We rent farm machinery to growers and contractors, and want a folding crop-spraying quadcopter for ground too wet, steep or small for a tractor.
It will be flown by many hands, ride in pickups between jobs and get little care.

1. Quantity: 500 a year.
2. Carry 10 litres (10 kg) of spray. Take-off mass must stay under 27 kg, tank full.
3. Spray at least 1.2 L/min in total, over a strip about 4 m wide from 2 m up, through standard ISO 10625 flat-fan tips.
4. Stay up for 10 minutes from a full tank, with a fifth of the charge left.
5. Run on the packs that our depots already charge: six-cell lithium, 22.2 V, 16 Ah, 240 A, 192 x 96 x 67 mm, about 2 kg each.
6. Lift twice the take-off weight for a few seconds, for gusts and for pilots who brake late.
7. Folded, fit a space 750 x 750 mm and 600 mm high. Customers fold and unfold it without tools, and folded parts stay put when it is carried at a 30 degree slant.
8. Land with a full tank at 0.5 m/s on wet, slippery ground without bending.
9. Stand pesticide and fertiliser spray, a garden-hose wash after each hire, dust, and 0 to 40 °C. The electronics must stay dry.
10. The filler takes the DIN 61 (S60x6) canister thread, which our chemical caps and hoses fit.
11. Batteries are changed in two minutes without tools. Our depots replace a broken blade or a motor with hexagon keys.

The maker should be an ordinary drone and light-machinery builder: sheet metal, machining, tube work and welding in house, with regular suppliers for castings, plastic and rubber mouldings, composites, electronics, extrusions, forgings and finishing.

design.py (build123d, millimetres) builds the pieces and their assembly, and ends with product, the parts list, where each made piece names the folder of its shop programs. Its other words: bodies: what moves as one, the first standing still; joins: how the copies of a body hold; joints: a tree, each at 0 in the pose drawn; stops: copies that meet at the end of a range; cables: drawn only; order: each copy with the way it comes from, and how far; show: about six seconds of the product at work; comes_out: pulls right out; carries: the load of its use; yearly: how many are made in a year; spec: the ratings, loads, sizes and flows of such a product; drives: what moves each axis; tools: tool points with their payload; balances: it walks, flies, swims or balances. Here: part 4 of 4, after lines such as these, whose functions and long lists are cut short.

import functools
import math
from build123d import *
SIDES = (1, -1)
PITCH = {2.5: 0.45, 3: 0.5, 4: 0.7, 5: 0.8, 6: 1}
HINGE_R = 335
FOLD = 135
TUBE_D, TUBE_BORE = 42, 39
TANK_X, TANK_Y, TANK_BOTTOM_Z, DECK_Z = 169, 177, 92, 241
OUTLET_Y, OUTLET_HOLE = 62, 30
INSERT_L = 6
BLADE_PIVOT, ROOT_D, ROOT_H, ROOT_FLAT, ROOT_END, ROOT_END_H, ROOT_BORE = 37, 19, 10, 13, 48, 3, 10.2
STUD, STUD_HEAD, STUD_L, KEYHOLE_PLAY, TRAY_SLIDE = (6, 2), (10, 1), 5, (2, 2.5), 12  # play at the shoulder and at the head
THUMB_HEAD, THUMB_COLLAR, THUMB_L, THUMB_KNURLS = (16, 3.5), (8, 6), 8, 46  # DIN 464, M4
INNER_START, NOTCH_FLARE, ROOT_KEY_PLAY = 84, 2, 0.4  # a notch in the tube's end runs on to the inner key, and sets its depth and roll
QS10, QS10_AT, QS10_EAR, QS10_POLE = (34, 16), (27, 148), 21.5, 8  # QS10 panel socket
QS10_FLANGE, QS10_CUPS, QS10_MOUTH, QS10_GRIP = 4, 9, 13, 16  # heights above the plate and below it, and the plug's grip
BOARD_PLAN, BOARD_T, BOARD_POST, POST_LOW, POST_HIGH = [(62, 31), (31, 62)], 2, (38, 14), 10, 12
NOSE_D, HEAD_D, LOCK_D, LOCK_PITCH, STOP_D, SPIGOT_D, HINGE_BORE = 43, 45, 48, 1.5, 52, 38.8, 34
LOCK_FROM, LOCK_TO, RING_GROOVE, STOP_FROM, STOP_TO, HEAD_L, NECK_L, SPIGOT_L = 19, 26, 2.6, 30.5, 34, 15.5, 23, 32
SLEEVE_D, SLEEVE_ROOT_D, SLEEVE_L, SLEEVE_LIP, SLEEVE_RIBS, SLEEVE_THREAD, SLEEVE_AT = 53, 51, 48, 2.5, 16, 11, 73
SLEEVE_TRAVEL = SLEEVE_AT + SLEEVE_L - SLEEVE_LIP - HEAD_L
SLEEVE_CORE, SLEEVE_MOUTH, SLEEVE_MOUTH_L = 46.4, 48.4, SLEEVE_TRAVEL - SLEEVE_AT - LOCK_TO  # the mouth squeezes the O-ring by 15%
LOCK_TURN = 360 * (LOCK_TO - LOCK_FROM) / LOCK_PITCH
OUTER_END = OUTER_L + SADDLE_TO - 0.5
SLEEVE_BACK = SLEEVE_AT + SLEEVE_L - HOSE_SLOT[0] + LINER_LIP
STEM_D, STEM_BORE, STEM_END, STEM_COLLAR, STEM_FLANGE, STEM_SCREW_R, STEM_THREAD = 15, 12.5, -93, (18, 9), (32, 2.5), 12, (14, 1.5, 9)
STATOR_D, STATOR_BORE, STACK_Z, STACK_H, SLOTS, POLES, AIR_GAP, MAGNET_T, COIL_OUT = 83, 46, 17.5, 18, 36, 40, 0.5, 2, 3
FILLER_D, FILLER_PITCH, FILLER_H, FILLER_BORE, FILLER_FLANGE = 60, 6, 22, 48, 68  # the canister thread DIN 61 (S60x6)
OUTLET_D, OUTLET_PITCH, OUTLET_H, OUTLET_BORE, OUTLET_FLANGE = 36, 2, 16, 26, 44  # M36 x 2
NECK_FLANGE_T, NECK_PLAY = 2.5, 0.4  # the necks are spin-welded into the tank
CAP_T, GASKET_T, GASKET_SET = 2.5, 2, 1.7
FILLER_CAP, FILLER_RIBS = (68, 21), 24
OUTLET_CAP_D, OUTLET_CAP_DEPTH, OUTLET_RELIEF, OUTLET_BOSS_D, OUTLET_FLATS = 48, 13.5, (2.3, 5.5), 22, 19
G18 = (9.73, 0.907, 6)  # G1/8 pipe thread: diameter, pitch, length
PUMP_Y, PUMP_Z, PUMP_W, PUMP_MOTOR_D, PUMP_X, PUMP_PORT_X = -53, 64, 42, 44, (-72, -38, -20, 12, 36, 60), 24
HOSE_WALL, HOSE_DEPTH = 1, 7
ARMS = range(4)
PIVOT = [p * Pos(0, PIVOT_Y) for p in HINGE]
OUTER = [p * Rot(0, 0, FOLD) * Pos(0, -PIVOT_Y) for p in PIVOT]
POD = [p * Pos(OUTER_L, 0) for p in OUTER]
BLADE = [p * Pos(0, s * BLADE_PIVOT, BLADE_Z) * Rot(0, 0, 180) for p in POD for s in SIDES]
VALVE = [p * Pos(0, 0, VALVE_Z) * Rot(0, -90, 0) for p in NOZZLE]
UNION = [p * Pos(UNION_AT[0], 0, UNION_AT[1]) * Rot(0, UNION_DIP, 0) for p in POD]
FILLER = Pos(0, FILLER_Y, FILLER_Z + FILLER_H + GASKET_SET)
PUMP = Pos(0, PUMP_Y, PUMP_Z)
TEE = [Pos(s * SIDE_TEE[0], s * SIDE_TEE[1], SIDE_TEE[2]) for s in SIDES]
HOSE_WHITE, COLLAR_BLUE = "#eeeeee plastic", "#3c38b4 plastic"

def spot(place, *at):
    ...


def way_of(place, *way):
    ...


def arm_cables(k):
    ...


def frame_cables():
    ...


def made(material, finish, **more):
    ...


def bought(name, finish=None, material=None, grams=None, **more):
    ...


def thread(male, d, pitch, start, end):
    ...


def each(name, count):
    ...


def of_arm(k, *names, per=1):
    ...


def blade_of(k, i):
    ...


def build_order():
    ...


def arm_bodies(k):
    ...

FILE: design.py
def arm_joins(k):
    # The tubes are bonded on the hinges' spigots with toughened epoxy
    # The hose is held by push-in collets and the plug by sprung contacts, the thermal pad is self-adhesive
    pairs = [("Inner tube", "Inner hinge", "glue"), ("Outer tube", "Outer hinge", "glue"), ("Hinge pin", "Inner hinge", "press"),
             ("Arm collar", "Inner tube", "press"), ("Mount cap", "Outer tube", "clamp"), ("Motor mount", "Outer tube", "clamp"),
             ("Thermal pad", "Pod cover", "glue"), ("Speed controller", "Thermal pad", "glue"), ("Stator stack", "Motor base", "glue"),
             ("Magnet ring", "Motor bell", "glue"), ("Motor shaft", "Motor bell", "press"), ("Motor plug", "Motor socket", "press"),
             ("Lead sleeve", "Motor mount", "press"), ("Nozzle hose", "Nozzle body", "press"), ("Nozzle hose", "Hose union", "press"),
             ("Hinge bush", "Outer hinge", "press"), ("Tube plug", "Inner tube", "press"), ("Slot grommet", "Outer tube", "snap"),
             ("Phase sleeve", "Motor mount", "press"), ("Stator pin", "Motor base", "press")]
    return [*[[*of_arm(k, a, b), how] for a, b, how in pairs], [f"Motor socket-{k + 1}", "Distribution board-1", "solder"],
            *[[copy, f"{seat}-{k + 1}", how]
              for name, seat, how in (("Root clamp", "Inner tube", "clamp"), ("Bearing outer ring", "Motor base", "press"),
                                      ("Bearing inner ring", "Motor shaft", "press"), ("Clinch nut", "Canopy bracket", "press"))
              for copy in of_arm(k, name, per=2)],
            *[[copy, f"{seat}-{k + 1}", "glue"]  # threadlocker
              for name, seat, per in (("Shaft screw", "Motor shaft", 1), ("Hub screw", "Motor bell", 4), ("Blade bolt", "Propeller hub", 2))
              for copy in of_arm(k, name, per=per)]]


def spread(k):
    return {f"blade {k + 1}{side}": -90 * s for side, s in zip("ab", SIDES)}


def arm_joints(k):
    n, straight = k + 1, {f"fold {k + 1}": -FOLD}
    return [
        {"name": f"fold {n}", "type": "hinge", "on": "frame", "moves": f"arm {n}",
         "at": spot(PIVOT[k], 0, 0, 0), "axis": [0, 0, 1], "range": [-FOLD, 0], "holds_by": of_arm(k, "Hinge bush", "Hinge pin")},
        # The sleeve slides free, then screws the last 7 mm on a greased M48 x 1.5 thread, where the O-ring brakes it
        {"name": f"lock {n}", "type": "turn-slide", "on": f"arm {n}", "moves": f"sleeve {n}",
         "at": spot(OUTER[k], SLEEVE_AT, 0, 0), "axis": way_of(OUTER[k], -1, 0, 0),
         "range": {"slide": [SLEEVE_BACK, SLEEVE_TRAVEL], "turn": [0, LOCK_TURN]}, "after": straight},
        {"name": f"rotor {n}", "type": "hinge", "on": f"arm {n}", "moves": f"rotor {n}", "at": spot(POD[k], 0, 0, STACK_Z),
         "axis": [0, 0, 1], "after": {**{f"fold {i + 1}": -FOLD for i in ARMS}, **spread(k)}},
        *[{"name": f"blade {n}{side}", "type": "hinge", "on": f"rotor {n}", "moves": f"blade {n}{side}",
           "at": spot(BLADE[2 * k + i], 0, 0, ROOT_H / 2), "axis": [0, 0, 1], "range": sorted((0, -180 * s)), "after": straight,
           "holds_by": [f"Blade washer-{4 * k + 2 * i + 1}", blade_of(k, i)]} for i, (side, s) in enumerate(zip("ab", SIDES))],
    ]


BLACK, CARBON, STEEL = "black anodised", "#232426 plastic", "stainless steel"
STATOR_UNIT = "wound outrunner motor stator 8318, 100 KV, 50 V 65 A, 36 slots, class H, potted, 12 AWG leads"
TUBE_STOCK = f"roll-wrapped carbon fibre tube {TUBE_D} x {TUBE_BORE}, 3K weave, 70 GPa and 500 MPa lengthwise"
FILLER_UNIT = "screw cap DIN 61 (S60x6) with umbrella vent valve, opens inward at 10 mbar"
PUMP_UNIT = "diaphragm pump with brushless motor 44 V 25 W, 3.5 L/min, 5 bar, with driver and pressure switch"
NOZZLE_UNIT = "spray nozzle with diaphragm check valve, bayonet cap and flat-fan tip 110-01, ISO 10625"
UNION_UNIT, ELBOW_UNIT, MAIN_TEE_UNIT, SIDE_TEE_UNIT = (
    f"push-in {kind}, 10 bar" for kind in ("union 6 mm", "swivel elbow G1/8 with O-ring, 8 mm tube", "tee 8 mm", "reducing tee 8-6-6 mm"))

MADE = {
    # Thrust stretches the lower plate and compresses the upper one; the pair holds the arms as stiffly as two of carbon fibre
    "Lower plate": made("G10 laminate", CARBON),
    "Upper plate": made("aluminium 6061-T6", BLACK),
    "Autopilot shelf": made("phenolic laminate", CARBON),
    "Battery tray": made("phenolic laminate", CARBON),
    "Canopy": made("ASA", "white plastic"),
    "Canopy bracket": made("aluminium 5052-H32", "aluminium"),
    "Root clamp": made("aluminium 6061-T6", BLACK),
    "Arm collar": made("rubber EPDM", "black rubber"),
    "Tube plug": made("rubber EPDM", "black rubber"),
    "Distribution board": made("FR4", "black plastic"),
    "Skid": made("aluminium 6061-T6", "black paint"),
    "Crossbar": made("aluminium 6061-T6", "black paint"),
    "Leg foot": made("aluminium 6061-T6", BLACK),
    "Tank": made("HDPE", "#d4d4d4 plastic"),
    "Tank hanger": made("aluminium 6061-T6", BLACK),
    "Hanger cap": made("aluminium 6061-T6", BLACK),
    "Outlet cap": made("acetal (POM)", "white plastic",
                       threads=[thread(False, OUTLET_D, OUTLET_PITCH, (0, 0, -OUTLET_CAP_DEPTH), (0, 0, -OUTLET_RELIEF[1]))]),
    "Filler gasket": made("rubber EPDM", "black rubber"),
    "Outlet gasket": made("rubber EPDM", "black rubber"),
    "Pump bracket": made("aluminium 5052-H32", BLACK),
    "Inner hinge": made("aluminium 6061-T6", BLACK, threads=[thread(True, LOCK_D, LOCK_PITCH, (-LOCK_FROM, 0, 0), (-LOCK_TO, 0, 0))]),
    "Outer hinge": made("aluminium 6061-T6", BLACK),
    "Hinge bush": made("acetal (POM)", "black plastic"),
    "Lock sleeve": made("aluminium 6063-T6", "#48484a anodised",
                        threads=[thread(False, LOCK_D, LOCK_PITCH, (0, 0, SLEEVE_MOUTH_L), (0, 0, SLEEVE_THREAD))]),
    "Motor mount": made("aluminium A380", "black paint"),
    "Mount cap": made("aluminium A380", "black paint"),
    "Pod cover": made("aluminium 6061-T6", BLACK),
    "Nozzle stem": made("aluminium 6061-T6", BLACK),
    "Motor base": made("aluminium 6061-T6", BLACK),
    "Bearing spacer": made("aluminium 6061-T6", "aluminium"),
    "Motor bell": made("aluminium 6061-T6", BLACK),
    "Motor shaft": made("stainless steel 303", STEEL),
    "Propeller hub": made("aluminium 7075-T6", "grey anodised"),
    "Hub plate": made("aluminium 6061-T6", "grey anodised"),
    "Blade bush": made("stainless steel 303", STEEL),
    "Clockwise blade": made("PA6-GF30", "#4c4c4e plastic"),
    "Anticlockwise blade": made("PA6-GF30", "#4c4c4e plastic"),
}

FASTENERS = {
    "ISO7380 M3x6": ("Bracket screw", "Canopy screw", "Shelf screw", "Socket screw", "Meter screw", "Stem screw"),
    "ISO7380 M3x8": ("Post screw",), "ISO7380 M4x12": ("Holder screw",),
    "ISO7380 M4x10": ("Root screw", "Upper plate screw", "Foot screw", "Tank screw", "Pump screw"),
    "ISO7380 M4x35": ("Pinch screw",), "ISO7380 M5x10": ("Shaft screw",), "ISO7380 M6x20": ("Blade bolt",),
    "ISO4762 M3x8": ("Hanger screw",), "ISO4762 M3x16": ("Mount screw",), "ISO4762 M4x10": ("Motor screw", "Hub screw"),
    "ISO4762 M4x30": ("Leg bolt",), "ISO10642 M3x10": ("Cover screw",),
    "ISO4026 M3x5": ("Root key", "Pod key"), "ISO4026 M2.5x4": ("Inner key", "Outer key"), "ISO10511 M4": ("Leg nut", "Holder nut"),
    "ISO2338 5x30": ("Hinge pin",), "ISO2338 3x8": ("Root dowel",), "ISO2338 2.5x8": ("Stator pin",),
    "CLINCH M3": ("Clinch nut",), "CLINCH M4": ("Pump nut",),
}
BOUGHT = {
    **{name: bought(size, STEEL) for size, names in FASTENERS.items() for name in names},
    # The tubes come cut, slotted and drilled; an epoxy coat on faces and cut edges parts the carbon from the aluminium
    "Inner tube": bought(f"{TUBE_STOCK}, cut to {HINGE_R - STOP_TO - INNER_START:g} mm", CARBON, "carbon fibre", 64),
    "Outer tube": bought(f"{TUBE_STOCK}, cut to {OUTER_END - NECK_L:g} mm", CARBON, "carbon fibre", 86),
    "Large insert": bought("INSERT M4x6"), "Small insert": bought("INSERT M3x6"), "Sleeve O-ring": bought("ORING 45x2"),
    "Headed insert": bought("headed brass heat-set insert M4 x 6, head 8 x 0.8", "brass", "brass", 0.57,
                            threads=[thread(False, 4, PITCH[4], (0, 0, 0), (0, 0, -INSERT_L))]),
    "Pump bracket screw": bought("flanged button head socket screw M4 x 8, ISO 7380-2", STEEL, "stainless steel", 1.4,
                                 threads=[thread(True, 4, PITCH[4], (0, 0, 0), (0, 0, -8))]),
    "Bearing outer ring": bought("BEARING 6901"), "Bearing inner ring": bought("BEARING 6901"),
    "Motor shim": bought("shim ring 12 x 15 x 1.5", STEEL, "stainless steel", 0.7),
    "Shaft washer": bought("large washer ISO7093 M5, 15 x 1", STEEL, "stainless steel", 1.2),
    "Canopy washer": bought("rubber washer 3.2 x 7 x 1", "black rubber", "rubber EPDM", 0.04),
    "Lead sleeve": bought("flanged three-hole cable seal for a 16 mm hole, 2 x 4.5 and 2.5", "black rubber", "rubber EPDM", 1.3),
    "Phase sleeve": bought("flanged three-hole cable seal for a 13 mm hole, 3 x 4.5", "black rubber", "silicone", 0.4),
    "Slot grommet": bought("oval rubber grommet for a 22 x 9 slot, 1.5 mm panel", "black rubber", "rubber EPDM", 0.8),
    "Hose grommet": bought("rubber grommet for a 12 mm hole, 6 mm bore, 3 mm panel", "black rubber", "rubber EPDM", 1.1),
    "Cable grommet": bought("two-hole rubber grommet for a 12 mm hole, 4 and 2.5 mm bores, 3 mm panel", "black rubber", "rubber EPDM", 1.2),
    "Rim seal": bought("self-adhesive closed-cell foam strip 3 x 3, cut to 1135 mm", "black rubber", "foam", 1.6),
    "Tray stud": bought("low-head shoulder screw M4 x 5, shoulder 6 x 2, head 10 x 1", STEEL, "stainless steel", 1.4,
                        threads=[thread(True, 4, PITCH[4], (0, 0, 0), (0, 0, -STUD_L))]),
    "Tray screw": bought("knurled thumb screw DIN 464 M4 x 8, head 16 x 9.5, with nylon locking patch", STEEL, "stainless steel 303", 8.4,
                         threads=[thread(True, 4, PITCH[4], (0, 0, 0), (0, 0, -THUMB_L))]),
    "Blade washer": bought("nylon washer 10.2 x 18 x 0.5", "white plastic", "PA6", 0.1),
    "Wave spring washer": bought("wave spring washer 10 x 16 x 0.2, for 10 mm shaft, 30 N", STEEL, "stainless spring steel", 0.19, flexible=True),
    "Cable tie": bought("cable tie 3.6 x 140, nylon, 180 N", "black plastic", "pa66", 0.71, flexible=True),
    "Main fuse": bought("bolt-down fuse MIDI 200 A 58 V in a covered holder", "black plastic", "PA6 and copper", 38),
    "Board post": bought("hexagon standoff M3 x 10, female-female, 5.5 across flats, brass", "brass", "brass", 1.76,
                         threads=[thread(False, 3, 0.5, (0, 0, z), (0, 0, POST_LOW / 2)) for z in (0, POST_LOW)]),
    "Shelf post": bought("male-female hexagon standoff M3 x 12 + 6, 5.5 across flats, brass", "brass", "brass", 2.67,
                         threads=[thread(True, 3, 0.5, (0, 0, -0.75), (0, 0, -6)), thread(False, 3, 0.5, (0, 0, POST_HIGH), (0, 0, POST_HIGH - 6))]),
    "Stator stack": bought(STATOR_UNIT, "steel", "laminated silicon steel", 215),
    "Stator windings": bought(STATOR_UNIT, "copper", "copper, potted", 105),
    "Magnet ring": bought("outrunner motor rotor ring 8318, 40 poles, N42SH, 150 C", "black paint", "steel ring with neodymium magnets", 155),
    "Speed controller": bought("brushless speed controller 80 A, 50.4 V, sensorless, with current limit and telemetry, potted, 68 x 35 x 17",
                               "black plastic", "potted board", 80),
    "Thermal pad": bought("self-adhesive thermal pad 30 x 60 x 0.5", "grey rubber", "acrylic tape", 1.9),
    "Motor socket": bought("XT60PW-F board socket, 60 A", "yellow plastic", "PA6 and brass", 4),
    "Motor plug": bought("XT60 plug, 60 A", "yellow plastic", "PA6 and brass", 4),
    "Battery socket": bought("QS10 panel socket, two poles, 210 A, 380 A peak", "black plastic", "PA6 and copper", 34,
                             threads=[thread(False, 3, 0.5, (s * QS10_EAR, 0, 0), (s * QS10_EAR, 0, QS10_FLANGE)) for s in SIDES]),
    "Battery plug": bought("QS10 anti-spark plug, two poles, 210 A, 380 A peak", "black plastic", "PA6 and copper", 30),
    "Battery": bought("lithium polymer battery pack 6S, 22.2 V, 16 Ah, 15 C, with balance socket",
                      "#1c1c1e plastic", "lithium polymer cells in a sleeve", 1950),
    "Battery pad": bought("double-sided structural acrylic foam tape 32 x 176 x 2", "black plastic", "acrylic tape", 8),
    "Flight controller": bought("agricultural flight controller 5 V 3 W with gyros, accelerometers and barometer", "aluminium", "aluminium case", 65),
    "Damping pad": bought("self-adhesive damping pad 42 x 60 x 2", "grey rubber", "acrylic tape", 2),
    "Power module": bought("power module 12 to 60 V in, 5 V 3 A out, with battery voltage sensor", "aluminium", "aluminium case", 40),
    "Receiver": bought("radio receiver 2.4 GHz, S.BUS, 5 V", "black plastic", "ABS", 15),
    "Status lamp": bought("status light module 5 V", "white plastic", "PC", 12),
    "Satellite antenna": bought("satellite positioning antenna with compass, 5 V", "white plastic", "ABS", 40),
    "Pump head": bought(PUMP_UNIT, "black plastic", "PP-GF30", 105,
                        threads=[thread(False, *G18[:2], (PUMP_PORT_X, -PUMP_W / 2, 0), (PUMP_PORT_X, G18[2] + 1 - PUMP_W / 2, 0))]),
    "Pump motor": bought(PUMP_UNIT, "black paint", "aluminium and copper", 120), "Pump rotor": bought(PUMP_UNIT, "steel", "steel and magnets", 55),
    "Flow meter": bought("pulse flow meter 0.2 to 6 L/min, 5 V, with slotted ears", "white plastic", "acetal", 20),
    "Filler neck": bought("spin-weld filler neck DIN 61 (S60x6)", "#d4d4d4 plastic", "HDPE", 24,
                          threads=[thread(True, FILLER_D, FILLER_PITCH, (0, 0, FILLER_H), (0, 0, NECK_FLANGE_T))]),
    "Outlet neck": bought("spin-weld outlet neck M36 x 2", "#d4d4d4 plastic", "HDPE", 9,
                          threads=[thread(True, OUTLET_D, OUTLET_PITCH, (0, 0, OUTLET_H), (0, 0, NECK_FLANGE_T))]),
    "Filler cap": bought(FILLER_UNIT, "grey plastic", "PP", 19,
                         threads=[thread(False, FILLER_D, FILLER_PITCH, (0, 0, CAP_T - FILLER_CAP[1]), (0, 0, 0))]),
    "Vent valve": bought(FILLER_UNIT, "black rubber", "rubber FKM", 0.3),
    "Strainer": bought("outlet strainer 50 mesh, 33 mm flange", STEEL, "stainless steel", 4),
    "Elbow": bought(ELBOW_UNIT, "black plastic", "PBT", 12, threads=[thread(True, *G18[:2], (0, 0, 0), (0, 0, -G18[2]))]),
    "Elbow collar": bought(ELBOW_UNIT, COLLAR_BLUE, "acetal", 0.5),
    "Main tee": bought(MAIN_TEE_UNIT, "black plastic", "PBT", 9), "Main tee collar": bought(MAIN_TEE_UNIT, COLLAR_BLUE, "acetal", 0.5),
    "Side tee": bought(SIDE_TEE_UNIT, "black plastic", "PBT", 8), "Side tee inlet collar": bought(SIDE_TEE_UNIT, COLLAR_BLUE, "acetal", 0.5),
    "Side tee outlet collar": bought(SIDE_TEE_UNIT, COLLAR_BLUE, "acetal", 0.4),
    "Hose clip": bought("nylon double clip for an 18 mm tube and an 8 mm hose", "black plastic", "PA6", 0.7, flexible=True),
    "Hose union": bought(UNION_UNIT, "black plastic", "PBT", 3), "Union collar": bought(UNION_UNIT, COLLAR_BLUE, "acetal", 0.4),
    **{name: bought(f"polyurethane hose {d} x {d - 2 * HOSE_WALL}, 10 bar, cut to {length} mm",
                    HOSE_WHITE, "TPU", round(length * (d - HOSE_WALL) / 265, 1), flexible=True)
       for name, d, length in (("Suction hose", 8, 80), ("Delivery hose", 8, 145), ("Riser hose", 8, 335),
                               ("Left hose", 8, 405), ("Right hose", 8, 215), ("Nozzle hose", 6, 100))},
    "Nozzle body": bought(NOZZLE_UNIT, "black plastic", "PA6", 20, threads=[thread(True, *STEM_THREAD[:2], (0, 0, 0), (0, 0, 8))]),
    "Nozzle diaphragm": bought(NOZZLE_UNIT, "black rubber", "rubber FKM", 1.4),
    "Nozzle spring": bought(NOZZLE_UNIT, STEEL, "stainless steel", 0.6), "Nozzle valve cap": bought(NOZZLE_UNIT, "black plastic", "PA6", 11),
    "Nozzle seal": bought(NOZZLE_UNIT, "black rubber", "rubber EPDM", 0.5),
    "Nozzle tip": bought(NOZZLE_UNIT, "brass", "brass", 8), "Nozzle cap": bought(NOZZLE_UNIT, "#d0201c plastic", "acetal", 11),
}
HOSE_ENDS = {"Suction": ("Elbow-1", "Pump head-1"), "Delivery": ("Elbow-2", "Flow meter-1"), "Riser": ("Flow meter-1", "Main tee-1"),
             "Left": ("Main tee-1", "Side tee-2"), "Right": ("Main tee-1", "Side tee-1")}

product = {
    "name": "Folding 10-litre crop-spraying quadcopter",
    "yearly": 500,
    "pieces": {**{name: {"folder": name.lower().replace(" ", "_"), **piece} for name, piece in MADE.items()}, **BOUGHT},
    "bodies": {"frame": ["Lower plate-1"], **{name: copies for k in ARMS for name, copies in arm_bodies(k).items()},
               "pump rotor": ["Pump rotor-1"], "filler": ["Filler cap-1", "Vent valve-1", "Filler gasket-1"]},
    "joins": [
        *[join for k in ARMS for join in arm_joins(k)],
        *[[f"Crossbar-{i}", f"Skid-{i}", "weld"] for i in (1, 2)],  # TIG, all round both ends
        *[[copy, "Tank-1", "weld"] for copy in ("Filler neck-1", "Outlet neck-1")],  # spun in, all round under the flange
        # The inserts are knurled, and melted in through a jig
        *[[copy, "Tank-1", "press"] for copy in each("Large insert", 9) + each("Headed insert", 4) + each("Small insert", 2)],
        *[[copy, f"Root clamp-{i // 2 + 1}", "press"] for i, copy in enumerate(each("Root dowel", 16))],
        *[[copy, f"{seat}-{i // per + 1}", "glue"]  # threadlocker; tightened to 2 N m
          for name, count, seat, per in (("Root screw", 16, "Root clamp", 2), ("Upper plate screw", 8, "Root clamp", 1), ("Foot screw", 8, "Leg foot", 2))
          for i, copy in enumerate(each(name, count))],
        # Each leg is bedded in its socket with epoxy, and bolted through
        *[[f"Leg foot-{k + 1}", f"Skid-{side}", "glue"] for k, side in zip(ARMS, (2, 1, 1, 2))],
        *[[copy, "Pump bracket-1", "press"] for copy in each("Pump nut", 4)],
        *[[copy, "Skid-1", "tie"] for copy in each("Cable tie", 2)],
        *[[copy, f"Crossbar-{i // 2 + 1}", "clamp"] for name in ("Tank hanger", "Hanger cap") for i, copy in enumerate(each(name, 4))],
        *[[copy, "Lower plate-1", "snap"] for copy in (*each("Hose grommet", 4), "Cable grommet-1")],
        # The cased units, the antenna and the pads stick by adhesive tape
        *[[copy, "Lower plate-1", "glue"] for copy in ("Power module-1", "Receiver-1", "Status lamp-1", "Rim seal-1")],
        *[[f"{name} hose-1", port, "press"] for name, ports in HOSE_ENDS.items() for port in ports],  # collet and O-ring, undone by hand
        *[[f"Hose clip-{i}", copy, "clamp"] for i, side in ((1, "Right"), (2, "Left")) for copy in (f"Crossbar-{i}", f"{side} hose-1")],
        ["Damping pad-1", "Autopilot shelf-1", "glue"], ["Flight controller-1", "Damping pad-1", "glue"],
        ["Satellite antenna-1", "Upper plate-1", "glue"],
        # The packs stay on their tray for charging; the tape holds each with 950 N
        *[[copy, other, "glue"] for i, copy in enumerate(each("Battery pad", 4)) for other in ("Battery tray-1", f"Battery-{i // 2 + 1}")],
        *[[f"Battery plug-{i}", f"Battery socket-{i}", "press"] for i in (1, 2)],  # sprung contacts
    ],
    "joints": [
        *[joint for k in ARMS for joint in arm_joints(k)],
        {"name": "pump", "type": "hinge", "on": "frame", "moves": "pump rotor", "at": spot(PUMP, PUMP_X[1], 0, 0), "axis": [1, 0, 0]},
        {"name": "filler", "type": "screw", "on": "frame", "moves": "filler", "at": spot(FILLER, 0, 0, 0),
         "axis": [0, 0, 1], "pitch": FILLER_PITCH, "range": [0, 1080], "comes_out": True},
    ],
    "stops": [stop for k in ARMS for stop in (
        *[{"joint": f"fold {k + 1}", "at": at, "between": of_arm(k, "Outer hinge", "Inner hinge")} for at in (-FOLD, 0)],
        {"joint": f"lock {k + 1}.slide", "at": SLEEVE_BACK, "between": of_arm(k, "Lock sleeve", "Slot grommet")},
        {"joint": f"lock {k + 1}.slide", "at": SLEEVE_TRAVEL, "between": of_arm(k, "Lock sleeve", "Outer hinge")})],
    # Rotors: direct drive, 0.095 N m/A; 25 A in hover, 30 A all day, and 61 A at peak, where the controllers limit the current
    # Each lifts 6.25 kg in hover, at 2,400 rpm and 2.4 N m, and 14 kg at 3,600 rpm and 5.4 N m
    "drives": [*[{"joint": f"rotor {k + 1}", "by": of_arm(k, "Stator stack", "Magnet ring"),
                  "rated": 2.9, "peak": 5.8, "speed": 21600, "brake": False} for k in ARMS],
               {"joint": "pump", "by": ["Pump motor-1", "Pump rotor-1"], "rated": 0.07, "peak": 0.15, "speed": 18000, "brake": False}],
    "tools": [{"on": "Tank-1", "at": [0, 0, 180], "payload_kg": 10}],
    "carries": [{"on": ["Tank-1"], "newtons": 98}],
    "balances": True,
    # Main rail: two 22.2 V packs in series, 44.4 V, 240 A at most; 73 A in hover, 90 A at rated torque, and 232 A for seconds with all four at peak
    # It runs by 6 AWG leads and two 210 A plugs to the distribution board; the 200 A fuse in the link guards them, and bears the peak for minutes
    # Plus and minus lie side by side, far from the compass. The flight controller lands before the packs are deeply discharged
    # Each rotor, 58 A at peak: board, XT60, two 12 AWG leads and a signal lead through tubes and hinge to its 80 A controller; no brake, no encoder
    # Three 12 AWG phase leads go on to the stator, each with a 4 mm bullet plug that is not drawn
    # Leads and hose cross each hinge in a braided sleeve, and are tight only in the tube plug and at the pod
    # Pump: 44.4 V, 0.6 A through a 3 A fuse on the board, on a three-core cable with its speed signal; the flow meter's cable runs beside it
    # 5 V rail, 3 A: the power module, behind a second fuse, feeds the flight controller, which feeds receiver, antenna, lamp and flow meter
    # A ribbon joins the flight controller to the board's signal tracks. The radio disarms the motors; pulling either battery plug isolates everything
    # Liquid: strainer, outlet elbow, pump, flow meter, main tee, two side tees, and a hose through each arm to its union and nozzle
    # The four arm hoses bend with the hinges, and are drawn in with the leads: polyurethane 6 x 4, 10 bar, cut to 1150 mm, pushed in at both ends
    "cables": [*frame_cables(), *[c for k in ARMS for c in arm_cables(k)]],
    "order": build_order(),
    "show": [
        {"move": {f"fold {k + 1}": -FOLD for k in ARMS}, "seconds": 1.6},
        {"move": {**{f"lock {k + 1}.slide": SLEEVE_TRAVEL - LOCK_TO + LOCK_FROM for k in ARMS},
                  **{name: at for k in ARMS for name, at in spread(k).items()}},
         "seconds": 1},
        {"move": {name: at for k in ARMS for name, at in ((f"lock {k + 1}.slide", SLEEVE_TRAVEL), (f"lock {k + 1}.turn", LOCK_TURN))},
         "seconds": 0.8},
        {"move": {**{f"rotor {k + 1}": 1440 if k % 2 else -1440 for k in ARMS}, "pump": 1440}, "seconds": 3, "steady": True},
    ],
    "spec": {"grams": 16400, "volts": 44.4, "watts": 3260,
             "flows": [*[{"of": "water", "in": [0, OUTLET_Y, TANK_BOTTOM_Z - 1], "out": spot(tee, *port), "bore": 3}
                         for tee in TEE for port in ((0, 0, 12), (0, -12, 0))],
                       # On from each arm hose to the nozzle's diaphragm, which the pump's pressure lifts
                       *[{"of": "water", "in": spot(UNION[k], -5, 0, 0), "out": spot(VALVE[k], 6.5, 0, 15), "bore": 2} for k in ARMS]]},
}
